Parents of a new baby need a place to change it and somewhere to keep its clothes, usually in one small room. They want one piece of furniture: a three-drawer dresser with a changing tray on top. When the child outgrows changing, the tray comes off and the dresser stays in use, with nothing on its top to show where the tray was.

It is sent flat and put together at home by two people with a screwdriver and a hex key. It stands against a wall, on hard floor or carpet, and is painted white with lead-free paint. Toddlers will pull at it and climb it, opening whatever drawers they can. ASTM F2057 for clothing storage units applies. A wall anchor is supplied, but many buyers never fit it.

We are a furniture maker with saws, routers, lathes, presses and a paint line. We buy from the usual hardware, foundry, sheet-metal, wire, plastics, extrusion, glass and upholstery suppliers.

| Need | Target or limit |
| --- | --- |
| Yearly volume | 20,000 |
| Factory cost, packed | $110 at most |
| Mass | 50 kg at most |
| Width; depth over everything | 1,100 mm; 580 mm at most |
| Changing surface above floor | 750 to 960 mm |
| Pad to fit (sold separately) | 813 x 406 x 25 mm |
| Barrier above the surface under the pad | 70 mm at least, all round |
| Load on changing surface | 45 kg |
| Each drawer | 30 litres, 10 kg of clothes, opens 200 mm or more |
| Pull to open a drawer | 50 N at most |
| Stability without the anchor, tray on or off | Upright with 27.2 kg on the edge of an open drawer, rear feet raised 11 mm by carpet, whatever other drawers a child can open |
| Child's pull on any knob or tray wall | 133 N, nothing breaks |

The designer's answer:

**The pad and the climbing child**

Two things set the layout: the pad and the tipping test. With the pad's long side front to back, pad and two 18 mm walls need 849 mm, far over the 580 mm depth limit. So it lies along the width. The tray is 876 x 409 mm inside, which leaves only 3 mm front to back but keeps the top 486 mm deep and 962 mm wide. The changing surface is 866 mm up.

The tipping case is harsher. The posts alone would bear 225 mm ahead of the case's middle, so a pine skid on the floor inside each pair of posts carries the front bearing to 332 mm. A child on the top of an open drawer front stands 228.5 + 10 mm ahead of the middle, plus the drawer's travel. With a 350 mm slide that opens 235 mm, the lever is 141.5 mm. Carpet tilts the chest and adds about 16 mm at that height. So 267 N x 0.158 m = 42 N m tries to turn it over; on the posts alone it would be 72 N m. A 133 N pull at the arch of the tray back asks for more, 135 N m on carpet, and sets what must hold the chest down.

A full-extension slide would add 115 mm and bring the child's 42 N m to about 73. The two-rail slide is cheaper, still passes the 200 mm target, and is the better choice on both counts.

**Holding it down**

Mass placed in the middle of the case holds with a lever of 332 mm; mass at the back holds with about 1.6 times that. So I keep the sides light, with 6 mm panels in pine frames instead of solid 18 mm boards, and put a steel bar at the lower rear. A flat bar of 700 x 40 x 18 mm weighs 3.9 kg. Its centre is 533 mm behind the front bearing, so it gives 21 N m.

I estimate that the chest then resists with 139 N m, tray on, on carpet, with 10 kg in the open drawer, against the 135 at the tray back. Without the bar that is 118 N m, and it falls; without the skids it is 74. With that drawer empty the 139 drops to 136. With the tray off the chest has about 124 N m against the child's 42.

This holds for one open drawer. A drawer weighs about 6 kg, so opening two more costs some 14 N m each. The chest is down to about 111 N m against 135. Curing that with steel takes about 5 kg more, and the mass limit leaves 0.8 kg. Instead I let only one drawer open at a time.

**One drawer at a time**

The slides leave 13 mm beside each drawer, and the interlock's cams have to turn there. Four steel bars stand one above another in an aluminium guide let into the right-hand battens. Between each two sits an acetal cam, pivoted on the lower bar, with the upper bar's bent foot on its lobe. A pin on the drawer side lies in the cam's fork. Pulling the drawer turns the cam and lifts every bar above it.

The stack has 11.5 mm of room. The lobe's rounded corner lifts 9.1 mm at its peak, then settles on a flat at 8 mm, so the cam stays open by itself. That leaves 3.5 mm for any other cam, which is used up after 13 degrees. At that angle the pin is still in its fork and the drawer has come out 7 to 9 mm.

A spring presses the stack with 18 N shut and 27 N open. At the start of the pull the spring and about 4 N of bars act 17 mm from the pivot and the pin 35 mm from it: 22 x 17 / 35 = 11 N. With friction I expect 17 N, which leaves 33 N for the slides.

If someone turns a cam while its drawer is out, a rigid pin would jam against it. So the pin is sprung and has 6.5 mm of travel; a sloping wing on the cam presses it in by about 5 mm, and it drops into the fork as the drawer comes home.

**Case and drawers**

Four 22 mm pine posts run from the floor to the moulding under the top and give the chest its curved outline. Stiles, rails and panels are glued between them as two finished side frames. Pine battens bring the slides 1 mm inside the posts' inner edges. Three pine front rails, an MDF apron and two pine rear rails join the sides, and a screwed 6 mm MDF back keeps the case square. The skids are 22 x 50 mm pine, 563 mm long, with two screws into the inner edge of each post. With chest, 30 kg of clothes and child on their toes, each bends with 60 N m, which is about 7 MPa; their screws are to be tested.

The drawer boxes are 15 mm plywood, 718 x 343 x 146 mm inside, with 18 mm MDF fronts that lap the posts by 8 mm. A 6 mm MDF bottom sits in grooves over a pine bearer.

The top is 18 mm MDF, spanning 420 mm between front and rear rails. With 441 N at its middle, carried by a strip 400 mm wide, the stress is 2.1 MPa, against about 20 for MDF, and the sag about 1.4 mm. All 441 N at mid-span gives the 776 mm front rail 18 MPa, where clear pine bears some 60.

**A tray that leaves no mark**

Screws up through the top would be simple but leave holes. I hold the tray from behind instead: tray, top and back end in one plane, and two 3 mm steel plates bridge them with eight M4 screws. The tray's walls are 18 mm MDF, joined with M6 bolts, barrel nuts and dowels, so they come apart with a hex key. The front is 79 mm high, the sides 85, and the back rises from 94 to 139.

The plates hold only the back, so each tray side has a clip of 3 mm steel, 60 mm wide, that hooks round the top's edge and under the moulding. Two M4 screws fix it to the tray. It stands 0.5 mm clear of the top and meets only the moulding's underside, when someone lifts. Half the chest's weight, 242 N, then bends it 15 mm from its outer leg: 3.6 N m, or 40 MPa.

**Making 20,000**

The cost limit favours sheet and strip. MDF tops, fronts and tray walls are nested on the router, which asks for stock thicknesses, rounded edges for paint, and board left behind each blind bore. Pine rails, battens and skids are planed strip, cross-cut and bored. Posts are routed with the grain upright. Knobs are turned beech with a threaded insert.

At 60,000 a year, cams and trip housings pay for moulds; they need draft, though not on the lobe's working face, and no undercuts. Bars, tray plates and tray clips are stamped, pins and rivets cold-headed, the guide extruded. The counterweight is sawn flat bar with four holes. Slides, cam fittings, dowels, inserts, screws and the wall strap are bought.

**Order of assembly**

The factory glues the side frames, fits slides and the whole interlock, and screws the counterweight to its rail. At home the buyer joins the rails to one side and locks their cams, does the same with the other side, lays the case down and screws a skid inside each pair of posts, then fits the top and screws on the back. Drawers are built from the front: sides, bearer, bottom, back, knobs. Each is pushed home and finds its cam. The tray is bolted up, plated on and clipped at its sides, and the strap goes to a wall stud.

**Check against the brief**

- Volume: the processes suit it; router and paint-line hours are still to be worked out.
- Cost: not costed; quotes and shop hours must be set against the $110 before release. Two-rail slides, sheet and strip parts and a plain steel bar serve it.
- Mass: 49.2 kg by estimate, too near 50 to call met. The chest without bar, skids and clips, then the bar, then skids and clips: 44.3 + 3.9 + 1.0 = 49.2 kg. A bar 80 mm high would add 4 kg and miss the limit. The stronger slides below may add 0.8 kg, and so would boards 2% denser, so the drawer fronts must be lightened, which barely shifts the balance.
- Width and depth: met, 969 of 1,100 mm over the tray clips, and 577 of 580 mm from the skids' toes to the strap screw.
- Surface height: met, 866 mm, within 750 to 960.
- Pad: met, with 3 mm to spare front to back.
- Barrier: met, 79 mm at its lowest, for 70. Above a 25 mm pad that is 54 mm.
- 45 kg on the surface: met by calculation for top and front rail; the joints are to be tested.
- Drawers: met, 36 litres for 30 and 235 mm of travel for 200. The slides are rated at 34 kg, against about 16 kg of drawer and clothes.
- Opening pull: to be tested; it holds if the slides need 33 N or less.
- Stability: missed as drawn, as the slides are overloaded by the child (below). The balance is 124 against 42 N m by estimate; to be tested with stronger slides, as is the rest of ASTM F2057. Lighter boards would eat into that margin.
- 133 N pull: strength to be tested. The tray front could bow up to 19 mm if its end joints gave no stiffness.
- Paint: a lead-free one is still to be specified; the model says only white.
- Unmarked top: the tray leaves no holes; whether paint sticks to paint under it is to be tested.
- Home tools: the buyer's fittings take a screwdriver or hex key; the strap's wall screw is to be tried without a drill.

These weak spots stay open. A 133 N pull gives 126 N m at the top of the tray front and 134 N m at the arch of the tray back, or 135 on carpet. With its drawers shut, on a hard floor, the chest holds about 155 N m. An open drawer takes 14, its clothes give back 4, as they lie 40 mm behind the skids' toes, and carpet takes 6: 155 - 14 + 4 - 6 = 139 N m. With that drawer empty the clothes give nothing back and carpet takes 5: 155 - 14 - 5 = 136 N m. That is only 1 N m to spare, so this pull is to be tested without the strap, which many buyers never fit, and with the open drawer empty. If it tips, the arch must come down; 45 mm less takes 6 N m off the pull and about 1 off the chest's hold. The same pull on a locked upper drawer gives 93 N m against about 122 with the tray off and on carpet. The skids' toes stand 88 mm ahead of the drawer fronts, where a foot can catch on them. Shorter ones need steel that the mass limit won't bear, so the maker must be asked whether they may stay; no answer is in yet. A child on an open drawer is a single overload beyond the slides' rating, which is for a spread load: about the middle of the 115 mm of slide still engaged, 27.2 kg at 302 mm and 16 kg at 120 mm make 2.5 times the moment of 34 kg at 120 mm. So the drawers need stronger slides of the same travel, chosen by a test with the child's weight on a loaded drawer's edge; they will cost more, and taller ones must sit lower, clear of the interlock's cams. Which slides, and how low, is still to be worked out; the model has the 34 kg ones and can't be released with them. The cam fittings are made for 16 mm board and leave 2.5 mm of the 15 mm drawer sides, so a shallower cam must be found or that skin proved by test. The chest must not be lifted by its tray. People will still try, which is why its sides have clips; they are to be tested with the chest's full weight.

design.py (build123d, millimetres) builds the pieces and their assembly, and ends with product, the parts list, where each made piece names the folder of its shop programs. Its other words: bodies: what moves as one, the first standing still; joins: how the copies of a body hold; joints: a tree, each at 0 in the pose drawn; holds_by: the pair that keeps a setting, or hand, or load; stops: copies that meet at the end of a range; followers: pushed along until they touch; springs: their two ends; order: each copy with the way it comes from, and how far; show: about six seconds of the product at work; set: formed after fitting; pushed: stays until it is moved on; carries: the load of its use; yearly: how many are made in a year; spec: the ratings, loads, sizes and flows of such a product. Part 1 of 2:

FILE: design.py
"""Flat-pack three-drawer dresser with a changing tray and a drawer interlock."""
import math

from build123d import *


SIDES = (-1, 1)  # left and right, or front and rear
BOARD, PANEL = 18, 6  # boards and rails; thin panels
GROOVE_W, GROOVE_DEEP, PANEL_PLAY = 6.5, 6, 0.6
EDGE_R = 3

# Posts: the outer edge is three ogees, each (width, height) to (width, height), and where it turns
HALF, FACE = 388, 228  # centre to the posts' inner edges and outer faces
POST_T, POST_H, FOOT_R = 22, 835, 4
WAIST, BULGE, HEAD = 46, 80, 75
POST_OGEES = [((WAIST, 30), (BULGE, 245), 0.29), ((BULGE, 245), (WAIST, 660), 0.22), ((WAIST, 710), (HEAD, 798), 0.84)]
INSIDE = FACE - POST_T

# Side frames
FRAME_X, FRAME_Z, STILE_W = 417, 80, 20  # middle plane, lower edge
LOWER_RAIL_H, UPPER_RAIL_H, RAIL_R = 45, 50, 2
FRAME_IN, RAIL_END = FRAME_X - BOARD / 2, INSIDE - STILE_W
PANEL_Z0, PANEL_Z1 = FRAME_Z + LOWER_RAIL_H - GROOVE_DEEP, POST_H - UPPER_RAIL_H + GROOVE_DEEP
STILE_GROOVE = [(0, 0, z - FRAME_Z) for z in (PANEL_Z0, PANEL_Z1)]
FRAME_DOWELS = (10, 28)  # from a rail's outer edge
FRAME_DOWEL_Z = [FRAME_Z + z for z in FRAME_DOWELS] + [POST_H - z for z in FRAME_DOWELS]

# Top and moulding
TOP_HALF, TOP_FRONT, TOP_CORNER, TOP_REAR_CORNER = 481, -252, 18, 5
MOULD_T, MOULD_W, MOULD_INSET, MOULD_STEP, MOULD_R = 13, 70, 5, 3, 4
REAR = FACE + PANEL  # top, back and tray end flush
TOP_Z = POST_H + MOULD_T
TRAY_Z = TOP_Z + BOARD
TOP_CAM_Y, TOP_DOWEL_Y = (-120, 120), (-88, 88)
MOULD_SCREW_D, MOULD_SCREW_L, MOULD_SCREW_X, MOULD_SCREW_Y = 3.5, 25, (-350, 0, 350), (-160, 0, 160)
MOULD_SCREWS = {0: [(x, -INSIDE) for x in MOULD_SCREW_X]} | {s: [(s * (FRAME_X + 5), y) for y in MOULD_SCREW_Y] for s in SIDES}

# Drawers
DRAWER_PITCH = 234
DRAWER_Z = [DRAWER_PITCH * n for n in (1, 2, 3)]
DRAWER_Y = -FACE - 0.5  # rear face of the fronts
FRONT_W, FRONT_H = 792, 222
FRONT_LIP, FRONT_STEP, COVE_R = 7, 1.5, 8
KNOB_X, KNOB_D, KNOB_L = (-236, 236), 37, 28
KNOB_RING_R, KNOB_RING_Z, KNOB_GROOVE_R, KNOB_GROOVE_Z = 12.5, 25.5, 2, 26
WALL, BOX_L, BOX_DEEP, SUPPORT_W = 15, 343, 146, 40
BOX_H = BOARD + PANEL + BOX_DEEP
FLOOR_Z = BOARD - BOX_H / 2  # underside of the drawer bottom, from the drawer's middle
BOX_JOINT_Z, BOX_DOWEL_Z, BOX_SCREW_Z = (-10, 60), -45, (-48, 60)

# Two-rail ball slide; it floats in the standard side space of 12.7 to 13.5
SLIDE_L, SLIDE_H, SLIDE_T, SLIDE_STEEL, STROKE = 350, 35, 13, 1.2, 235
RUNNER_H, BALL_D, SLIDE_Z = 26.6, 4, -35
RAIL_HOLES, RUNNER_HOLES = (37, 165, 325), (35, 175, 315)  # the rail's follow the 32 mm system
SLIDE_Y = -FACE + 2 - DRAWER_Y  # from the drawer's front: both rails start 2 behind the case's edge
CATCH_L, CATCH_W, CATCH_Y = 6, 5, 7
BATTEN_X, BATTEN_H = 387, 40  # the face that takes the slide
BATTEN_DOWELS, RAIL_PILOT_DEEP = (-11, 11), 18.5  # the slide's front screw passes between the dowels
BATTEN_DOWEL_Z = [z + SLIDE_Z + up for z in DRAWER_Z for up in BATTEN_DOWELS]
BATTEN_T = FRAME_IN - BATTEN_X
BOX_OUT = BATTEN_X - SLIDE_T
BOX_IN = BOX_OUT - WALL
GROOVE_Z = FLOOR_Z + GROOVE_W / 2
BOTTOM_GROOVE = [(s * (BOX_IN + GROOVE_DEEP), 0, GROOVE_Z) for s in SIDES]
BOX_SCREWS = [(s * (BOX_IN + WALL / 2), z) for s in SIDES for z in BOX_SCREW_Z] + [(0, FLOOR_Z - BOARD / 2)]

# Cross rails, apron and back
FRONT_RAIL_H, REAR_RAIL_H = 40, 80
FRONT_RAIL_Z = [z + DRAWER_PITCH / 2 for z in DRAWER_Z[:2]] + [POST_H - FRONT_RAIL_H / 2]
REAR_RAIL_Z = [FRAME_Z + REAR_RAIL_H / 2, TOP_Z - REAR_RAIL_H / 2]
APRON_H, APRON_DIP, APRON_SWEEP = 56, 24, 360
APRON_Z = FRAME_Z + APRON_H / 2
RAIL_Y = FACE - BOARD  # inner faces of the cross rails
RAIL_CAM_Z, RAIL_DOWEL_Z = -8, 11  # from a rail's middle
BACK_HALF, BACK_SCREW_X, BACK_SCREW_Z = 420, 404, (245, 470, 695)
PLATE_X, REAR_ROWS, REAR_PILOT_DEEP = (-340, 340), (-15, 15), 15.5
REAR_HOLES = [(x, z) for x in (0, *PLATE_X) for z in REAR_ROWS]
BACK_HOLES = [(x, mid + z) for mid in REAR_RAIL_Z for x, z in REAR_HOLES] + [(s * BACK_SCREW_X, z) for s in SIDES for z in BACK_SCREW_Z]

# Counterweight and skids: with them the chest stands under a 133 N pull at the tray back, even on carpet and with an empty drawer open
WEIGHT_L, WEIGHT_H, WEIGHT_T, WEIGHT_SCREW_X = 700, 40, 18, (-270, -90, 90, 270)
SKID_T, SKID_H, SKID_FRONT = 22, 50, -335
SKID_SCREW_Y, SKID_SCREW_Z = INSIDE + POST_T / 2, (-11, 11)  # from the case's middle; from the skid's middle

# Tray
TRAY_HALF, TRAY_FRONT, TRAY_SETBACK, TRAY_R, TRAY_CORNER = 456, -214, 3, 4, 8
TRAY_FRONT_H, TRAY_SIDE_H, TRAY_BACK_H, ARCH_H, ARCH_SWEEP = 79, 85, 94, 139, 425
TRAY_IN, TRAY_L = TRAY_HALF - BOARD, REAR - BOARD - TRAY_FRONT
FRONT_BOLT_Z, HEAD_BORE, HEAD_SUNK = 48, 15.5, 2.5
FRONT_DOWEL_Z, REAR_BOLT_Z, REAR_DOWEL_Z = 20, 22, 62
PLATE_W, PLATE_END, PLATE_ROWS, STEEL = 40, 12, (15, 55), 3  # two plates at the back hold the tray, and leave the top unmarked
PLATE_HOLE_Z = [REAR_RAIL_Z[1] + z - TRAY_Z for z in REAR_ROWS] + list(PLATE_ROWS)
CLIP_W, CLIP_H, CLIP_LIP, CLIP_PLAY, CLIP_HOLE_Y, CLIP_HOLE_Z = 60, 32, -2, 0.5, (-15, 15), 20  # a clip on each side reaches under the moulding

# Interlock
LOBE, LIFT, STACK_PLAY, SWING = 15, 8, 3.5, 76  # pivot to the bar's foot; rise of one cam; spare room; degrees
PIVOT_UP, TRIP_Y, TRIP_BACK, TRIP_UP = 4, 250, 26, 35  # the pivot above the drawer's middle; the pin lies behind and above the pivot
FORK_SLOT, FORK_FLOOR, HORN_W, FRONT_HORN, REAR_HORN, FORK_T = 11, 15, 8, 44, 48, 3.5
RAMP_START, RAMP_END, RAMP_DEEP, RAMP_T, RAMP_LOW, RAMP_GAP = 0, -21, 6.2, 2, 22, 6  # the front horn's sloping wing, and the gap under it
LOBE_T, LOBE_R, LOBE_WALL, ROOT_R, HUB_D, ROCKER_T = 5, 4, 2.5, 0.5, 11, 10.7
SHOULDER_D, RIVET_HEAD_D, RIVET_HEAD_H, RIVET_HOLE, TAIL_D, TAIL_H, PIVOT_PLAY = 7, 11, 2, 5.2, 8, 2.2, 0.3
SHOULDER_L = ROCKER_T + 2 * PIVOT_PLAY
BAR_W, BAR_END, PIVOT_OFF, FOOT_W, FOOT_L, FOOT_NECK, BEND_R = 30, 8, -5, 25, 9, 8, 1.5
TANG_W, TANG_L = 5.5, 20
GUIDE_WALL, GUIDE_PLAY, GUIDE_SLOT, GUIDE_DEEP, GUIDE_SCREW_Y = 1.5, 0.3, 26, 10, 5
GUIDE_W = BAR_W + 2 * (GUIDE_PLAY + GUIDE_WALL)
NOTCH_W = GUIDE_W + 0.8
BAR_X = BATTEN_X + GUIDE_WALL + GUIDE_PLAY + STEEL  # the bars' backs
BLOCK_T, BLOCK_L, BLOCK_H, BLOCK_Z, BLOCK_SCREW_Y = 28, 120, 40, FRAME_Z + LOWER_RAIL_H, (-30, 30)
GUIDE_TOP = POST_H - BLOCK_H  # a block shuts each end of the guide
PIVOT_Y, PIVOT_Z, TRIP_Z = DRAWER_Y + TRIP_Y - TRIP_BACK, [z + PIVOT_UP for z in DRAWER_Z], PIVOT_UP + TRIP_UP
GUIDE_Y = PIVOT_Y - PIVOT_OFF
STACK_TOP = GUIDE_TOP - LIFT - STACK_PLAY  # the stack has room for one lift
END_BAR_L, LINK_BAR_L, TOP_BAR_L = PIVOT_Z[0] + BAR_END - BLOCK_Z, DRAWER_PITCH - LOBE + BAR_END, STACK_TOP - PIVOT_Z[2] - LOBE

# Stack spring: 18 N with all drawers shut, 27 N on an open cam, whose lobe then lies 1.1 past its peak
STACK_WIRE, STACK_D, STACK_COILS, STACK_FREE, STACK_FITTED, SPRING_BORE = 1, 9, 18, 54, 38, 10

# Sprung trip pin, from the drawer side's outer face: 2 to 6 N. It rides over the wing of a shut cam and drops into the fork
TRIP_D, TRIP_OUT, TRIP_STROKE, TRIP_PLAY, TRIP_CHAMFER, COLLAR_D, COLLAR_T, HOLLOW_D = 8, 8.8, 6.5, 0.2, 1, 10.5, 1.5, 5.2
SOCKET_D, SOCKET_DEEP, FLANGE_L, FLANGE_W, FLANGE_T = 15, 12, 44, 20, 2.5
TRIP_SCREW_D, TRIP_SCREW_L, TRIP_SCREW_Y, TRIP_PILOT = 3, 12, (-15, 15), 2
TRIP_WIRE, TRIP_SPRING_D, TRIP_COILS, TRIP_FREE, TRIP_FITTED = 0.5, 4.8, 14, 21, 17.5
COLLAR_Z = TRIP_STROKE - SOCKET_DEEP

# Standard fittings: 15 mm cam with its 24 mm bolt, 8 mm dowels, M6 barrel nut
CAM_D, CAM_H, CAM_AXIS, CAM_REACH, CAM_PILOT, CAM_PILOT_DEEP = 15, 12, 8, 24, 5, 12
CAM_TURN = 90  # here the track meets the bolt's head; a further quarter turn clamps the joint
DOWEL_D, DOWEL_L, LONG_DOWEL_L, DOWEL_IN = 8, 30, 50, 12  # DOWEL_IN: the part that lies in a board's face
BARREL_D, BARREL_L, BARREL_REACH, BOLT_L, BOLT_HOLE = 10, 14, 26, 50, 7
BARREL_AXIS = BARREL_L / 2
PILOT, PILOT_DEEP, CLEARANCE, INSERT_PILOT, INSERT_L, INSERT_DEEP = 2.5, 13, 4.5, 6.5, 10, 13
BOX_SCREW_D, BOX_SCREW_L, SCREW_PLAY = 4, 40, 0.5
STRAP_W, STRAP_L, STRAP_T, WASHER_T = 20, 250, 3, 1.2

X, Y, Z = Vector(1, 0, 0), Vector(0, 1, 0), Vector(0, 0, 1)
MID, LOW, HIGH = Align.CENTER, Align.MIN, Align.MAX
RISING, HANGING = (MID, MID, LOW), (MID, MID, HIGH)


def seat(at, way, across=None):
    """A place whose z points along way, and its x along across."""
    return Location(Plane(at, x_dir=across, z_dir=way))


def bore(d, depth, way, points):
    with Locations(*[seat(p, way) for p in points]):
        Cylinder(d / 2, depth, align=RISING, mode=Mode.SUBTRACT)


def countersunk(d, way, points):
    """Through holes for wood screws of this size, with their heads toward way."""
    with Locations(*[seat(p, way) for p in points]):
        CounterSinkHole((d + SCREW_PLAY) / 2, d, counter_sink_angle=90)


def groove(ends, way):
    """A panel's groove, with round ends."""
    start, end = map(Vector, ends)
    with Locations(seat(start, way, end - start)):
        Box((end - start).length, GROOVE_W, GROOVE_DEEP, align=(LOW, MID, LOW), mode=Mode.SUBTRACT)
    bore(GROOVE_W, GROOVE_DEEP, way, ends)


def ogee(start, end, turn, heading):
    """Two tangent arcs that leave start and reach end along heading."""
    first = TangentArc(start, Vector(start) + (Vector(end) - Vector(start)) * turn, tangent=heading)
    TangentArc(first @ 1, end, tangent=first % 1)


# A cam joint is a place on a board's end: z along the bolt into the board, x toward the face with the cam.
CAM_SEAT = seat((CAM_AXIS, 0, CAM_REACH), X, -Z)
RAIL_JOINTS = {s: seat((s * HALF, -CAM_AXIS, RAIL_CAM_Z), -s * X, Y) for s in SIDES}
TOP_JOINTS = [seat((CAM_AXIS - BOARD / 2, y, 0), -Z, -X) for y in TOP_CAM_Y]
BOX_JOINTS = {s: [seat((s * CAM_AXIS, 0, z), Y, -s * X) for z in BOX_JOINT_Z] for s in SIDES}
SUPPORT_JOINT = seat((0, 0, CAM_AXIS - BOARD), Y, -Z)


def cam_bores(joints):
    with Locations(*joints):
        Cylinder(DOWEL_D / 2, CAM_REACH, align=RISING, mode=Mode.SUBTRACT)
        with Locations(CAM_SEAT):
            Cylinder(CAM_D / 2, CAM_H + 0.5, align=HANGING, mode=Mode.SUBTRACT)


def dowel_bores(way, points, in_face=False):
    bore(DOWEL_D, (DOWEL_IN if in_face else DOWEL_L - DOWEL_IN) + 1, way, points)


def rail_ends():
    cam_bores(RAIL_JOINTS.values())
    for s in SIDES:
        dowel_bores(-s * X, [(s * HALF, -CAM_AXIS, RAIL_DOWEL_Z)])


def barrel_bores(at, way, face):
    """The bolt's hole from a tray wall's end, and the barrel nut's across it."""
    bore(BOLT_HOLE, BOLT_L - BOARD + HEAD_SUNK + 4, way, [at])
    bore(BARREL_D + 0.2, BARREL_L + 0.5, -face, [Vector(at) + way * BARREL_REACH + face * BARREL_AXIS])


def make_post(side, end):
    """side: -1 left, 1 right; end: -1 front, 1 rear. The origin is the foot of the inner edge, on the inner face."""
    with BuildPart() as post:
        with BuildSketch(Plane.XZ) as outline:
            with BuildLine():
                for start, stop, turn in POST_OGEES:
                    ogee(start, stop, turn, (0, 1))
                Line(POST_OGEES[1][1], POST_OGEES[2][0])
                Polyline(POST_OGEES[2][1], (HEAD, POST_H), (0, POST_H), (0, 0), (WAIST, 0), POST_OGEES[0][0])
            make_face()
            fillet(outline.vertices().group_by(Axis.Y)[0], FOOT_R)
            if side < 0:
                mirror(about=Plane.YZ, mode=Mode.REPLACE)
        extrude(amount=POST_T, dir=end * Y)
        fillet([e for f in post.faces().filter_by(Axis.Y) for e in f.edges() if e.center().Z < POST_H - 1], EDGE_R)
        dowel_bores(end * Y, [(side * (FRAME_X - HALF), 0, z) for z in FRAME_DOWEL_Z], in_face=True)
        dowel_bores(end * Y, [(side * (BATTEN_X + BATTEN_T / 2 - HALF), 0, z) for z in BATTEN_DOWEL_Z], in_face=True)
        rails, y = REAR_RAIL_Z if end > 0 else [APRON_Z, *FRONT_RAIL_Z], end * (RAIL_Y + CAM_AXIS - INSIDE)
        bore(CAM_PILOT, CAM_PILOT_DEEP, side * X, [(0, y, z + RAIL_CAM_Z) for z in rails])
        dowel_bores(side * X, [(0, y, z + RAIL_DOWEL_Z) for z in rails], in_face=True)
        bore(PILOT, BOX_SCREW_L - SKID_T + 2, side * X, [(0, end * POST_T / 2, SKID_H / 2 + z) for z in SKID_SCREW_Z])
        if end > 0:
            bore(PILOT, PILOT_DEEP + 1, -Y, [(side * (BACK_SCREW_X - HALF), POST_T, z) for z in BACK_SCREW_Z])
    return post.part


def make_stile():
    with BuildPart() as stile:
        Box(BOARD, STILE_W, POST_H - FRAME_Z, align=(MID, LOW, LOW))
        groove(STILE_GROOVE, Y)
        bore(DOWEL_D, STILE_W, Y, [(0, 0, z - FRAME_Z) for z in FRAME_DOWEL_Z])
    return stile.part


def make_side_rail(upper):
    """The origin is the middle of the outer edge; the groove is in the other."""
    height, inward = (UPPER_RAIL_H, -Z) if upper else (LOWER_RAIL_H, Z)
    with BuildPart() as rail:
        Box(BOARD, 2 * RAIL_END, height, align=HANGING if upper else RISING)
        fillet(rail.edges().filter_by(Axis.Y).group_by(Axis.X)[-1].sort_by(Axis.Z)[0 if upper else -1], RAIL_R)
        groove([inward * height + end * RAIL_END * Y for end in SIDES], -inward)
        for end in SIDES:
            bore(DOWEL_D, LONG_DOWEL_L - DOWEL_IN - STILE_W + 1, -end * Y, [end * RAIL_END * Y + inward * z for z in FRAME_DOWELS])
        if upper:
            cam_bores(TOP_JOINTS)
            dowel_bores(-Z, [(CAM_AXIS - BOARD / 2, y, 0) for y in TOP_DOWEL_Y])
        bore(PILOT, PILOT_DEEP, X, [(-BOARD / 2, y, (0 if upper else height) - BLOCK_H / 2) for y in BLOCK_SCREW_Y])
    return rail.part


def make_side_panel():
    with BuildPart() as panel:
        Box(PANEL, 2 * (RAIL_END + GROOVE_DEEP - PANEL_PLAY), PANEL_Z1 - PANEL_Z0 - 2 * PANEL_PLAY, align=RISING)
    return panel.part


def make_batten(notched):
    with BuildPart() as batten:
        Box(BATTEN_T, 2 * INSIDE, BATTEN_H, align=(LOW, MID, MID))
        for end in SIDES:
            dowel_bores(-end * Y, [(BATTEN_T / 2, end * INSIDE, z) for z in BATTEN_DOWELS])
        bore(PILOT, RAIL_PILOT_DEEP, X, [(0, DRAWER_Y + SLIDE_Y + y, 0) for y in RAIL_HOLES])
        if notched:  # the interlock guide lies flush behind the slide
            with Locations((0, GUIDE_Y, 0)):
                Box(GUIDE_DEEP, NOTCH_W, BATTEN_H, align=(LOW, MID, MID), mode=Mode.SUBTRACT)
            bore(PILOT, 9, X, [(GUIDE_DEEP, GUIDE_Y + GUIDE_SCREW_Y, 0)])
    return batten.part


def make_cross_rail(height):
    """The origin is the middle of the inner face."""
    with BuildPart() as rail:
        Box(2 * HALF, BOARD, height, align=(MID, HIGH, MID))
        rail_ends()
    return rail.part


def make_rear_rail(upper):
    """The upper one takes the tray plates' inserts, the lower one the counterweight."""
    with BuildPart() as rail:
        add(make_cross_rail(REAR_RAIL_H))
        bore(PILOT, REAR_PILOT_DEEP, Y, [(x, -BOARD, z) for x, z in REAR_HOLES if not (upper and x in PLATE_X)])
        if upper:
            bore(INSERT_PILOT, INSERT_DEEP, Y, [(x, -BOARD, z) for x in PLATE_X for z in REAR_ROWS])
        else:
            bore(PILOT, REAR_PILOT_DEEP, -Y, [(x, 0, 0) for x in WEIGHT_SCREW_X])
    return rail.part


def make_weight():
    with BuildPart() as weight:
        Box(WEIGHT_L, WEIGHT_T, WEIGHT_H, align=(MID, LOW, MID))
        bore(CLEARANCE + 0.5, WEIGHT_T, Y, [(x, 0, 0) for x in WEIGHT_SCREW_X])
    return weight.part


def make_skid():
    """The origin is the front end of the outer face, at half height. Turned over, it fits the other side."""
    with BuildPart() as skid:
        Box(SKID_T, FACE - SKID_FRONT, SKID_H, align=(HIGH, LOW, MID))
        fillet(skid.edges(), EDGE_R)
        countersunk(BOX_SCREW_D, -X, [(-SKID_T, e * SKID_SCREW_Y - SKID_FRONT, z) for e in SIDES for z in SKID_SCREW_Z])
    return skid.part


def make_apron():
    low = -APRON_H / 2
    with BuildPart() as apron:
        with BuildSketch(Plane.XZ):
            with BuildLine():
                ogee((0, low - APRON_DIP), (APRON_SWEEP, low), 0.7, (1, 0))
                Polyline((APRON_SWEEP, low), (HALF, low), (HALF, -low), (0, -low))
                mirror(about=Plane.YZ)
            make_face()
        extrude(amount=BOARD, dir=-Y)
        fillet([e for e in apron.faces().sort_by(Axis.Y)[0].edges() if e.center().Z < low + 1], EDGE_R)
        rail_ends()
    return apron.part


def make_back():
    with BuildPart() as back:
        Box(2 * BACK_HALF, PANEL, POST_H - FRAME_Z, align=(MID, LOW, LOW))
        bore(CLEARANCE, PANEL, Y, [(x, 0, z - FRAME_Z) for x, z in BACK_HOLES])
    return back.part

def top_edge(inset):
    """The sides and front of the top, inset."""
    x, y = TOP_HALF - inset, TOP_FRONT + inset
    return FilletPolyline((x, REAR), (x, y), (-x, y), (-x, REAR), radius=TOP_CORNER - inset)


def make_top():
    with BuildPart() as top:
        with BuildSketch() as outline:
            with BuildLine():
                edge = top_edge(0)
                Line(edge @ 1, edge @ 0)
            make_face()
            fillet(outline.vertices().group_by(Axis.Y)[-1], TOP_REAR_CORNER)
        extrude(amount=BOARD)
        fillet([e for f in top.faces().filter_by(Axis.Z) for e in f.edges()], EDGE_R)
        bore(PILOT, PILOT_DEEP, Z, [(x, y, 0) for row in MOULD_SCREWS.values() for x, y in row])
    return top.part


def moulding_blank(side):
    """Corners of a mitred strip: side -1 left, 1 right, 0 front."""
    x, y = TOP_HALF - MOULD_INSET, TOP_FRONT + MOULD_INSET
    mitres = {s: [(s * x, y), (s * (x - MOULD_W), y + MOULD_W)] for s in SIDES}
    return mitres[side] + [(side * (x - MOULD_W), REAR), (side * x, REAR)] if side else mitres[1] + mitres[-1][::-1]


def make_moulding(side):
    """A step, a cove and a round. The origin is that of the top."""
    x, r = TOP_HALF - MOULD_INSET, MOULD_R
    with BuildPart() as moulding:
        with BuildLine() as path:
            top_edge(MOULD_INSET)
        with BuildSketch(Plane.XZ.offset(-REAR)):
            with BuildLine():
                cove = RadiusArc((x, -MOULD_STEP), (x - r, -MOULD_STEP - r), -r)
                Line(cove @ 1, (x - r, r - MOULD_T))
                bead = RadiusArc((x - r, r - MOULD_T), (x - 2 * r, -MOULD_T), r)
                Polyline(bead @ 1, (x - 2 * r - 1, -MOULD_T), (x - 2 * r - 1, 0), (x, 0), cove @ 0)
            make_face()
        sweep(path=path.wire())
        with BuildSketch():
            with BuildLine():
                edge = top_edge(MOULD_INSET + 2 * r + 1)
                Line(edge @ 1, edge @ 0)
            make_face()
        extrude(amount=MOULD_T, dir=-Z)
        with BuildSketch():
            Polygon(*moulding_blank(side), align=None)
        extrude(amount=MOULD_T, dir=-Z, mode=Mode.INTERSECT)
        countersunk(MOULD_SCREW_D, -Z, [(*p, -MOULD_T) for p in MOULD_SCREWS[side]])
        if side:
            bore(CAM_PILOT, MOULD_T, -Z, [(side * (FRAME_IN + CAM_AXIS), y, 0) for y in TOP_CAM_Y])
            bore(DOWEL_D, MOULD_T, -Z, [(side * (FRAME_IN + CAM_AXIS), y, 0) for y in TOP_DOWEL_Y])
    return moulding.part

def make_drawer_front():
    """A lip, a step and a cove run round the edge. The origin is the middle of the rear face."""
    x, z = FRONT_W / 2 - FRONT_STEP, FRONT_H / 2 - FRONT_STEP
    with BuildPart() as front:
        Box(FRONT_W, FRONT_LIP, FRONT_H, align=(MID, HIGH, MID))
        Box(2 * x, BOARD, 2 * z, align=(MID, HIGH, MID))
        bore(2 * COVE_R, FRONT_W, X, [(-FRONT_W / 2, -BOARD, s * z) for s in SIDES])
        bore(2 * COVE_R, FRONT_H, Z, [(s * x, -BOARD, -FRONT_H / 2) for s in SIDES])
        groove(BOTTOM_GROOVE, -Y)
        bolts = [(s * (BOX_IN + CAM_AXIS), 0, z) for s in SIDES for z in BOX_JOINT_Z]
        bore(CAM_PILOT, CAM_PILOT_DEEP, -Y, bolts + [(0, 0, CAM_AXIS - BOX_H / 2)])
        dowel_bores(-Y, [(s * (BOX_IN + WALL / 2), 0, BOX_DOWEL_Z) for s in SIDES], in_face=True)
        bore(CLEARANCE, BOARD, -Y, [(x, 0, 0) for x in KNOB_X])
    return front.part


def make_drawer_side(side):
    """The origin is the middle of the front edge, on the inner face."""
    with BuildPart() as wall:
        Box(WALL, BOX_L, BOX_H, align=(LOW if side > 0 else HIGH, LOW, MID))
        groove([(0, y, GROOVE_Z) for y in (0, BOX_L)], side * X)
        cam_bores(BOX_JOINTS[side])
        dowel_bores(Y, [(side * WALL / 2, 0, BOX_DOWEL_Z)])
        bore(PILOT, BOX_SCREW_L - WALL + 2, -Y, [(side * WALL / 2, BOX_L, z) for z in BOX_SCREW_Z])
        bore(PILOT, WALL - 3, -side * X, [(side * WALL, SLIDE_Y + y, SLIDE_Z) for y in RUNNER_HOLES])
        if side > 0:
            bore(SOCKET_D, SOCKET_DEEP, -X, [(WALL, TRIP_Y, TRIP_Z)])
            bore(TRIP_PILOT, TRIP_SCREW_L - FLANGE_T + 1, -X, [(WALL, TRIP_Y + y, TRIP_Z) for y in TRIP_SCREW_Y])
    return wall.part


def make_drawer_back():
    with BuildPart() as back:
        Box(2 * BOX_OUT, WALL, BOX_H, align=(MID, LOW, MID))
        groove(BOTTOM_GROOVE, Y)
        countersunk(BOX_SCREW_D, Y, [(x, WALL, z) for x, z in BOX_SCREWS])
    return back.part


def make_drawer_bottom():
    with BuildPart() as bottom:
        Box(2 * (BOX_IN + GROOVE_DEEP - PANEL_PLAY), BOX_L + 2 * (GROOVE_DEEP - PANEL_PLAY), PANEL, align=RISING)
    return bottom.part


def make_support():
    with BuildPart() as support:
        Box(SUPPORT_W, BOX_L, BOARD, align=(MID, LOW, HIGH))
        cam_bores([SUPPORT_JOINT])
        bore(PILOT, BOX_SCREW_L - WALL + 2, -Y, [(0, BOX_L, -BOARD / 2)])
    return support.part


def knob_outline():
    """Base, neck, a step behind the head, the head and its dome."""
    r = KNOB_D / 2
    corners = (14, 0), (14, 4), (11.5, 6), (11.5, 9), (16, 12), (16, 15), (r, 16.5), (r, KNOB_RING_Z), (KNOB_RING_R, KNOB_RING_Z)
    rim = FilletPolyline(*corners, radius=(1.5, 2.5, 2.5, 1.5, 2, 2, 3))
    dome = TangentArc((0, KNOB_L), (KNOB_RING_R, KNOB_RING_Z), tangent=(1, 0))
    return [*rim.edges(), *dome.edges()]


def make_knob():
    with BuildPart() as knob:
        with BuildSketch(Plane.XZ):
            with BuildLine():
                start = knob_outline()[0] @ 0
                Polyline((0, KNOB_L), (0, 0), start)
            make_face()
        revolve(axis=Axis.Z)
        with Locations((0, 0, KNOB_GROOVE_Z)):  # the groove between ring and dome
            Torus(KNOB_RING_R, KNOB_GROOVE_R, mode=Mode.SUBTRACT)
        bore(INSERT_PILOT, INSERT_DEEP, Z, [(0, 0, 0)])
    return knob.part


def round_tray_edges(wall, normal, square):
    """Rounds the edges of both faces, but for those on the floor and at a butted end."""
    edges = [e for f in wall.faces().filter_by(normal) for e in f.edges()]
    fillet([e for e in edges if e.center().Z > 1 and not square(e.center())], TRAY_R)


def make_tray_front():
    """The origin is the middle of the inner face's lower edge."""
    with BuildPart() as wall:
        Box(2 * TRAY_IN, BOARD, TRAY_FRONT_H, align=(MID, HIGH, LOW))
        fillet(wall.edges().filter_by(Axis.X).group_by(Axis.Z)[-1], TRAY_R)
        for s in SIDES:
            barrel_bores((s * TRAY_IN, -BARREL_AXIS, FRONT_BOLT_Z), -s * X, Y)
            dowel_bores(-s * X, [(s * TRAY_IN, -BOARD / 2, FRONT_DOWEL_Z)])
    return wall.part


def make_tray_side(side):
    """The origin is the foot of the front end, on the inner face."""
    y = TRAY_SETBACK + BOARD
    with BuildPart() as wall:
        Box(BOARD, TRAY_L, TRAY_SIDE_H, align=(LOW if side > 0 else HIGH, LOW, LOW))
        fillet(wall.edges().filter_by(Axis.X).group_by(Axis.Z)[-1].sort_by(Axis.Y)[0], TRAY_CORNER)
        round_tray_edges(wall, Axis.X, lambda p: p.Y > TRAY_L - 1)
        with Locations(seat((side * BOARD, y - BARREL_AXIS, FRONT_BOLT_Z), side * X)):
            CounterBoreHole(BOLT_HOLE / 2, HEAD_BORE / 2, HEAD_SUNK)
        dowel_bores(side * X, [(0, y - BOARD / 2, FRONT_DOWEL_Z)], in_face=True)
        barrel_bores((side * BARREL_AXIS, TRAY_L, REAR_BOLT_Z), -Y, -side * X)
        dowel_bores(-Y, [(side * BOARD / 2, TRAY_L, REAR_DOWEL_Z)])
        bore(INSERT_PILOT, INSERT_DEEP + 1, -side * X, [(side * BOARD, hole - TRAY_FRONT, CLIP_HOLE_Z) for hole in CLIP_HOLE_Y])
    return wall.part


def make_tray_back():
    """The origin is the middle of the inner face's lower edge."""
    with BuildPart() as wall:
        with BuildSketch(Plane.XZ):
            with BuildLine():
                ogee((0, ARCH_H), (ARCH_SWEEP, TRAY_BACK_H), 0.5, (1, 0))
                FilletPolyline((ARCH_SWEEP, TRAY_BACK_H), (TRAY_HALF, TRAY_BACK_H), (TRAY_HALF, 0), radius=TRAY_CORNER)
                Line((TRAY_HALF, 0), (0, 0))
                mirror(about=Plane.YZ)
            make_face()
        extrude(amount=BOARD, dir=Y)
        round_tray_edges(wall, Axis.Y, lambda p: False)
        bore(BOLT_HOLE, BOARD, Y, [(s * (TRAY_IN + BARREL_AXIS), 0, REAR_BOLT_Z) for s in SIDES])
        dowel_bores(Y, [(s * (TRAY_IN + BOARD / 2), 0, REAR_DOWEL_Z) for s in SIDES], in_face=True)
        bore(INSERT_PILOT, INSERT_DEEP + 1, -Y, [(x, BOARD, z) for x in PLATE_X for z in PLATE_ROWS])
    return wall.part


def make_tray_plate():
    """Lies flat; y runs upward, from the top's surface."""
    with BuildPart() as plate:
        with BuildSketch():
            with Locations((0, (PLATE_HOLE_Z[0] + PLATE_HOLE_Z[-1]) / 2)):
                RectangleRounded(PLATE_W, PLATE_HOLE_Z[-1] - PLATE_HOLE_Z[0] + 2 * PLATE_END, EDGE_R)
        extrude(amount=STEEL)
        bore(CLEARANCE, STEEL, Z, [(0, z, 0) for z in PLATE_HOLE_Z])
    return plate.part


def make_tray_clip():
    """Hooks round the top's edge and under the moulding. The origin is the foot of the tray side's outer face."""
    out, low = TOP_HALF - TRAY_HALF + CLIP_PLAY, -BOARD - MOULD_T - CLIP_PLAY
    with BuildPart() as clip:
        with BuildSketch(Plane.XZ):
            with BuildLine():
                FilletPolyline((0, CLIP_H), (0, CLIP_PLAY), (out, CLIP_PLAY), (out, low), (CLIP_LIP, low),
                               radius=(BEND_R + STEEL, BEND_R, BEND_R))
                FilletPolyline((STEEL, CLIP_H), (STEEL, CLIP_PLAY + STEEL), (out + STEEL, CLIP_PLAY + STEEL), (out + STEEL, low - STEEL), (CLIP_LIP, low - STEEL),
                               radius=(BEND_R, BEND_R + STEEL, BEND_R + STEEL))
                Line((0, CLIP_H), (STEEL, CLIP_H))
                Line((CLIP_LIP, low), (CLIP_LIP, low - STEEL))
            make_face()
        extrude(amount=CLIP_W / 2, both=True)
        fillet(clip.edges().filter_by(Axis.X).group_by(Axis.Z)[-1], EDGE_R)
        bore(CLEARANCE, STEEL, X, [(0, y, CLIP_HOLE_Z) for y in CLIP_HOLE_Y])
    return clip.part


def guide_section():
    """Lips keep the bars in; behind them is room for rivet tails and screw heads."""
    w, out, slot, shelf = GUIDE_WALL, GUIDE_W / 2, GUIDE_SLOT / 2, GUIDE_WALL + STEEL + 2 * GUIDE_PLAY
    half = [(GUIDE_DEEP, slot + w), (shelf + w, slot + w), (shelf + w, out), (0, out), (0, slot),
            (w, slot), (w, out - w), (shelf, out - w), (shelf, slot), (GUIDE_DEEP - w, slot)]
    return half + [(x, -y) for x, y in half[::-1]]


def make_guide():
    with BuildPart() as guide:
        with BuildSketch():
            Polygon(*guide_section(), align=None)
        extrude(amount=GUIDE_TOP - BLOCK_Z, dir=Z)
        bore(4, GUIDE_WALL, -X, [(GUIDE_DEEP, GUIDE_SCREW_Y, z + SLIDE_Z - BLOCK_Z) for z in DRAWER_Z])
    return guide.part


def make_block(sprung):
    with BuildPart() as block:
        Box(BLOCK_T, BLOCK_L, BLOCK_H, align=(HIGH, MID, HIGH))
        countersunk(BOX_SCREW_D, -X, [(-BLOCK_T, y, -BLOCK_H / 2) for y in BLOCK_SCREW_Y])
        if sprung:
            bore(SPRING_BORE, STACK_TOP + STACK_FITTED - GUIDE_TOP, Z, [(BAR_X - STEEL / 2 - FRAME_IN, GUIDE_Y, -BLOCK_H)])
    return block.part


def make_bar(length, tang=False):
    """A bent foot below, a pivot hole above. The origin is under the foot, in the plane of the back."""
    with BuildPart() as bar:
        with BuildSketch(Plane.XZ):
            with BuildLine():
                FilletPolyline((-FOOT_L, 0), (0, 0), (0, FOOT_NECK), radius=BEND_R + STEEL)
                FilletPolyline((-FOOT_L, STEEL), (-STEEL, STEEL), (-STEEL, FOOT_NECK), radius=BEND_R)
                Line((-FOOT_L, 0), (-FOOT_L, STEEL))
                Line((0, FOOT_NECK), (-STEEL, FOOT_NECK))
            make_face()
        extrude(amount=FOOT_W / 2, both=True)
        with Locations((0, 0, FOOT_NECK)):
            Box(STEEL, BAR_W, length - FOOT_NECK, align=(HIGH, MID, LOW))
        if tang:  # the top bar carries the spring; its hole only pilots the strip
            with Locations((0, 0, length)):
                Box(STEEL, TANG_W, TANG_L, align=(HIGH, MID, LOW))
        bore(RIVET_HOLE, STEEL, -X, [(0, PIVOT_OFF, length - BAR_END)])
    return bar.part


def ramp_relief():
    """The wedge that is missing from the cam's face toward the drawer."""
    slope = Plane((RAMP_START, 0, 0), z_dir=(RAMP_DEEP, 0, RAMP_START - RAMP_END))
    with BuildPart() as wedge:
        with BuildSketch():
            with Locations((RAMP_START + 1, RAMP_LOW - RAMP_GAP / 2)):
                Rectangle(RAMP_START - RAMP_END + 4, FRONT_HORN, align=(HIGH, LOW))
        extrude(amount=2 * RAMP_DEEP, taper=5)
        split(bisect_by=slope, keep=Keep.BOTTOM)
    return wedge.part


def make_rocker():
    """The interlock's cam: a fork for the trip pin, a sloping wing before it, and a lobe with one flat for shut and one for open."""
    sin, cos = math.sin(math.radians(SWING)), math.cos(math.radians(SWING))
    nose = (LOBE + LIFT - LOBE * cos) / sin
    near, far, floor = TRIP_BACK - FORK_SLOT / 2, TRIP_BACK + FORK_SLOT / 2, FORK_FLOOR
    root, gap = RAMP_START + 1, RAMP_LOW - RAMP_GAP
    fork = [(-LOBE, -LOBE), (far + HORN_W, -LOBE), (far + HORN_W, REAR_HORN), (far, REAR_HORN), (far, floor), (near, floor), (near, FRONT_HORN),
            (RAMP_END, FRONT_HORN), (RAMP_END, RAMP_LOW), (root, RAMP_LOW), (root, gap), (-LOBE, gap)]
    lobe = [(1 - LOBE, 1 - LOBE), (nose + (2 * LOBE - 1) * cos / sin, 1 - LOBE), (nose, LOBE), (1 - LOBE, LOBE)]
    deep = RAMP_DEEP + RAMP_T
    knee = RAMP_END + (RAMP_START - RAMP_END) * (deep - FORK_T) / RAMP_DEEP  # the wing's back leaves the fork's here
    with BuildPart() as rocker:
        with BuildSketch() as plate:
            Polygon(*fork, align=None)
            fillet(plate.vertices(), RAMP_GAP / 2 - 0.2)
        extrude(amount=deep, taper=1)
        with BuildSketch(Plane.XZ):
            Polygon((RAMP_END, deep), (knee, FORK_T), (far + HORN_W, FORK_T), (far + HORN_W, deep), align=None)
        extrude(amount=REAR_HORN, both=True, mode=Mode.SUBTRACT)
        with Locations((RAMP_END, gap + RAMP_GAP / 2, FORK_T)):
            Box(-RAMP_END, 3 * LOBE, deep, align=(LOW, HIGH, LOW), mode=Mode.SUBTRACT)
        add(ramp_relief(), mode=Mode.SUBTRACT)
        with BuildSketch(Plane.XY.offset(FORK_T)) as rim:
            Polygon(*lobe, align=None)
            fillet(rim.vertices(), LOBE_R)
        extrude(amount=LOBE_T)  # square, so that the foot bears across the lobe
        with BuildSketch(Plane.XY.offset(FORK_T + LOBE_T)) as pocket:
            Polygon(*lobe, align=None)
            offset(amount=-LOBE_WALL, kind=Kind.INTERSECTION)
            fillet(pocket.vertices(), LOBE_R - LOBE_WALL)
        extrude(amount=-LOBE_T, taper=1, mode=Mode.SUBTRACT)
        with BuildSketch(Plane.XY.offset(FORK_T)):
            Circle(HUB_D / 2)
        extrude(amount=ROCKER_T - FORK_T, taper=1)
        floors = rocker.faces().filter_by(Axis.Z).group_by(Axis.Z)[1].sort_by(SortBy.AREA)
        fillet(floors[0].edges() + floors[-1].inner_wires().edges(), ROOT_R)
        r = (SHOULDER_D + PIVOT_PLAY) / 2
        Cone(r, r + 0.1, ROCKER_T, align=RISING, mode=Mode.SUBTRACT)
    return rocker.part


def trip_pin_section():
    """Collar, shank and the hollow for the spring, as (radius, z)."""
    r, collar, hollow, seat_z = TRIP_D / 2, COLLAR_D / 2, HOLLOW_D / 2, TRIP_FITTED - SOCKET_DEEP
    return [(0, TRIP_OUT), (r - TRIP_CHAMFER, TRIP_OUT), (r, TRIP_OUT - TRIP_CHAMFER), (r, COLLAR_Z + COLLAR_T), (collar, COLLAR_Z + COLLAR_T),
            (collar, COLLAR_Z), (hollow, COLLAR_Z), (hollow, seat_z), (0, seat_z)]


def make_trip_pin():
    return turned(*trip_pin_section())


def make_trip_housing():
    """It guides the pin and keeps its collar. The origin is on the drawer side's outer face."""
    neck, room, shoulder = (TRIP_D + TRIP_PLAY) / 2, (COLLAR_D + TRIP_PLAY) / 2, COLLAR_Z + COLLAR_T
    with BuildPart() as housing:
        with BuildSketch(Plane.XY.offset(FLANGE_T)):
            SlotOverall(FLANGE_L, FLANGE_W)
        extrude(amount=-FLANGE_T, taper=1)
        with BuildSketch():
            Circle((SOCKET_D - TRIP_PLAY) / 2)
        extrude(amount=0.5 - SOCKET_DEEP, taper=0.6)
        with BuildSketch(Plane.XZ):
            Polygon((0, FLANGE_T), (neck, FLANGE_T), (neck + 0.06, shoulder), (room, shoulder), (room + 0.08, -SOCKET_DEEP), (0, -SOCKET_DEEP), align=None)
        revolve(axis=Axis.Z, mode=Mode.SUBTRACT)
        countersunk(TRIP_SCREW_D, Z, [(x, 0, FLANGE_T) for x in TRIP_SCREW_Y])
    return housing.part


def make_spring(d, wire, length):
    return make_ring(d, d - 2 * wire, length)


def rivet_section(tail):
    """Head, shoulder and this tail, as (radius, z). The shoulder seats on the bar at z = 0 and leaves the cam free."""
    r, head, top = SHOULDER_D / 2, RIVET_HEAD_D / 2, SHOULDER_L + RIVET_HEAD_H
    return [(0, top), (head - 0.5, top), (head, top - 0.5), (head, SHOULDER_L), (r, SHOULDER_L), (r, 0), *tail]


def make_rivet():
    r, end = RIVET_HOLE / 2, -STEEL - TAIL_H
    return turned(*rivet_section([(r, 0), (r, -STEEL), (TAIL_D / 2, -STEEL), (r, end), (0, end)]))


# Bought parts


def turned(*points):
    """A round part from its half section, (radius, z)."""
    with BuildPart() as part:
        with BuildSketch(Plane.XZ):
            Polygon(*points, align=None)
        revolve(axis=Axis.Z)
    return part.part


def with_cross(body, z, size):
    with BuildPart() as part:
        add(body)
        with Locations((0, 0, z)):
            Box(size, 1, 3.6, mode=Mode.SUBTRACT)
            Box(1, size, 3.6, mode=Mode.SUBTRACT)
    return part.part


def make_pan_screw(d, length, pointed=True):
    r, head, high = d / 2, 0.95 * d if pointed else d, 0.82 * d if pointed else 0.78 * d
    tip = [(0.1 * d, -length), (r, 0.8 * d - length)] if pointed else [(r - 0.45, -length), (r, 0.45 - length)]
    return with_cross(turned((0, -length), *tip, (r, 0), (head, 0), (head, high / 2), (0.65 * head, high), (0, high)), high, d)

def make_wood_screw(d, length):
    return with_cross(turned((0, -length), (0.15, -length), (d / 2, 1.2 * d - length), (d / 2, -d / 2), (d, 0), (0, 0)), 0, d)


def make_dowel(length):  # without its flutes
    r, end = DOWEL_D / 2, length / 2
    return turned((0, -end), (r - 1, -end), (r, 1 - end), (r, end - 1), (r - 1, end), (0, end))


def make_cam_bolt():
    head = CAM_REACH - 1.6
    shank = (3.75, 0), (3.75, 1.5), (3, 1.5), (3, head - 7.5), (2, head - 6.5), (2, head - 2.5), (3.4, head - 2), (3.4, head - 0.8), (2.6, head)
    return with_cross(turned((0, -11), (2.15, -11), (3.1, -10), (3.1, 0), *shank, (0, head)), head, 4)


def make_cam():
    with BuildPart() as cam:
        Cylinder(CAM_D / 2, CAM_H, align=HANGING)
        bore(10, CAM_H - 3, Z, [(1.1, 0, -CAM_H)])  # the off-centre track draws the bolt's head in
        with BuildSketch(Plane.XZ):
            with Locations((0.45 * CAM_D, -CAM_AXIS)):
                Rectangle(CAM_D / 2, 4.6)
        revolve(axis=Axis.Z, revolution_arc=200, mode=Mode.SUBTRACT)  # slot for the neck
        bore(7.4, CAM_D, X, [(0, 0, -CAM_AXIS)])  # mouth, open below
        with Locations((0, 0, -CAM_AXIS)):
            Box(CAM_D, 7.4, CAM_H, align=(LOW, MID, HIGH), mode=Mode.SUBTRACT)
    return with_cross(cam.part, 0, 7.5)


def make_tray_bolt():
    with BuildPart() as bolt:
        add(turned((0, -BOLT_L), (2.4, -BOLT_L), (3, 0.6 - BOLT_L), (3, 30 - BOLT_L), (2.65, 30 - BOLT_L), (2.65, 0), (7.25, 0), (7.25, 1.1), (5.65, 2), (0, 2)))
        with BuildSketch(Plane.XY.offset(2)):
            RegularPolygon(2, 6, major_radius=False)
        extrude(amount=-2.6, mode=Mode.SUBTRACT)
    return bolt.part


def make_barrel_nut():
    with BuildPart() as barrel:
        Cylinder(BARREL_D / 2, BARREL_L, align=HANGING)
        chamfer(barrel.edges().filter_by(GeomType.CIRCLE), 0.5)
        bore(6, BARREL_D, X, [(-BARREL_D / 2, 0, -BARREL_AXIS)])
        Box(BARREL_D, 1.5, 3, mode=Mode.SUBTRACT)
    return barrel.part


def make_insert():
    with BuildPart() as insert:
        add(turned((2, -INSERT_L), (3, -INSERT_L), (4, 1 - INSERT_L), (4, 0), (2, 0)))
        Box(10, 1.2, 4, mode=Mode.SUBTRACT)
    return insert.part


def make_ring(d, hole, length):
    return turned((hole / 2, 0), (d / 2, 0), (d / 2, length), (hole / 2, length))


def make_strap():
    with BuildPart() as strap:
        with Locations((STRAP_L / 2, 0, 0)):
            Box(STRAP_L, STRAP_W, STRAP_T / 2, align=RISING)
        with Locations((0, 0, 0), (STRAP_L, 0, 0)):
            Box(1.5 * STRAP_W, STRAP_W, STRAP_T, align=RISING)
            Hole(CLEARANCE / 2)
    return strap.part


def make_slide(runner):
    """The cabinet rail's back lies on z = 0, its front end at x = 0; the runner's back lies at SLIDE_T."""
    t, track = SLIDE_STEEL, (SLIDE_H + RUNNER_H - 2 * SLIDE_STEEL) / 4
    height, length, back, inward = (RUNNER_H, SLIDE_L - t, SLIDE_T, -Z) if runner else (SLIDE_H, SLIDE_L, 0, Z)
    with BuildPart() as rail:
        with Locations(seat((0, 0, back), inward, X)):
            Box(length, height, SLIDE_T - 2, align=(LOW, MID, LOW))
            with Locations((0, 0, t)):
                Box(SLIDE_L - t, height - 2 * t, SLIDE_T, align=(LOW, MID, LOW), mode=Mode.SUBTRACT)
        with Locations(*[seat((0, s * track, SLIDE_T / 2), X) for s in SIDES]):  # the rows of balls
            Cylinder(BALL_D / 2 + 0.05 * runner, length if runner else SLIDE_L / 3, align=RISING, mode=Mode.SUBTRACT if runner else Mode.ADD)
        bore(4, t, inward, [(x, 0, back) for x in (RUNNER_HOLES if runner else RAIL_HOLES)])
        if not runner:  # the front stop
            with Locations((CATCH_L, CATCH_Y, t)):
                Box(CATCH_L, CATCH_W, 4, align=(HIGH, MID, LOW))
    return rail.part

def make_catch():
    """The slide's release lever: a springy tongue on the runner that meets the front stop."""
    back, tip = SLIDE_T - SLIDE_STEEL, CATCH_L + STROKE
    with BuildPart() as catch:
        with BuildSketch(Plane.XZ.offset(-CATCH_Y)):
            Polygon((tip, 3), (tip + 30, back - 1.5), (tip + 45, back - 1.5), (tip + 45, back), (tip + 30, back), (tip, 4.5), align=None)
        extrude(amount=CATCH_W / 2, both=True)
    return catch.part


# Places. Fittings are listed by the stage of assembly that takes them.
LEVELS = ("lower", "middle", "upper")
TURN = {-1: Rot(0, 0, 180), 1: Rot(0, 0, 0)}
DRAWERS = {level: Pos(0, DRAWER_Y, z) for level, z in zip(LEVELS, DRAWER_Z)}
FRONT_RAILS = [Pos(0, -RAIL_Y, z) for z in (APRON_Z, *FRONT_RAIL_Z)]
REAR_RAILS = [Pos(0, RAIL_Y, z) * TURN[-1] for z in REAR_RAIL_Z]
UPPER_RAILS = [TURN[s] * Pos(FRAME_X, 0, POST_H) for s in SIDES]
SUPPORT = Pos(0, 0, FLOOR_Z)
ROCKERS = [seat((BAR_X - STEEL - SHOULDER_L + PIVOT_PLAY, PIVOT_Y, z), X, Y) for z in PIVOT_Z]
TRAY_FRONT_Y = TRAY_FRONT + TRAY_SETBACK + BOARD
TRAY_JOINTS = [seat((s * TRAY_IN, TRAY_FRONT_Y - BARREL_AXIS, TRAY_Z + FRONT_BOLT_Z), -s * X, Y) for s in SIDES]
TRAY_JOINTS += [seat((s * (TRAY_IN + BARREL_AXIS), REAR - BOARD, TRAY_Z + REAR_BOLT_Z), -Y, -s * X) for s in SIDES]
STRAP_HOLE = (0, REAR_RAIL_Z[1] + REAR_ROWS[0])
STRAP = seat((STRAP_HOLE[0], REAR, STRAP_HOLE[1]), Y, -Z)
WEIGHT = REAR_RAILS[0]
SKIDS = [Pos(-HALF, SKID_FRONT, SKID_H / 2) * Rot(0, 180, 0), Pos(HALF, SKID_FRONT, SKID_H / 2)]
CLIPS = [TURN[s] * Pos(TRAY_HALF, 0, TRAY_Z) for s in SIDES]
TRIPS = {k: d * seat((BOX_OUT, TRIP_Y, TRIP_Z), X, Y) for k, d in DRAWERS.items()}
STACK_SPRING = Pos(BAR_X - STEEL / 2, GUIDE_Y, STACK_TOP)
PLATE_HOLES = [(x, REAR_RAIL_Z[1] + z) for x in PLATE_X for z in REAR_ROWS]
TRAY_HOLES = [(x, TRAY_Z + z) for x in PLATE_X for z in PLATE_ROWS]

JOINTS = {s: [r * RAIL_JOINTS[s] for r in FRONT_RAILS] + [r * RAIL_JOINTS[-s] for r in REAR_RAILS] for s in SIDES}
JOINTS["top"] = [r * j for r in UPPER_RAILS for j in TOP_JOINTS]
JOINTS |= {k: [d * Pos(s * BOX_IN, 0, 0) * j for s in SIDES for j in BOX_JOINTS[s]] + [d * SUPPORT * SUPPORT_JOINT] for k, d in DRAWERS.items()}
KNOBS = {k: [d * seat((x, -BOARD, 0), -Y) for x in KNOB_X] for k, d in DRAWERS.items()}
SLIDES = {(s, k): d * seat((s * BATTEN_X, SLIDE_Y, SLIDE_Z), -s * X, Y) for s in SIDES for k, d in DRAWERS.items()}
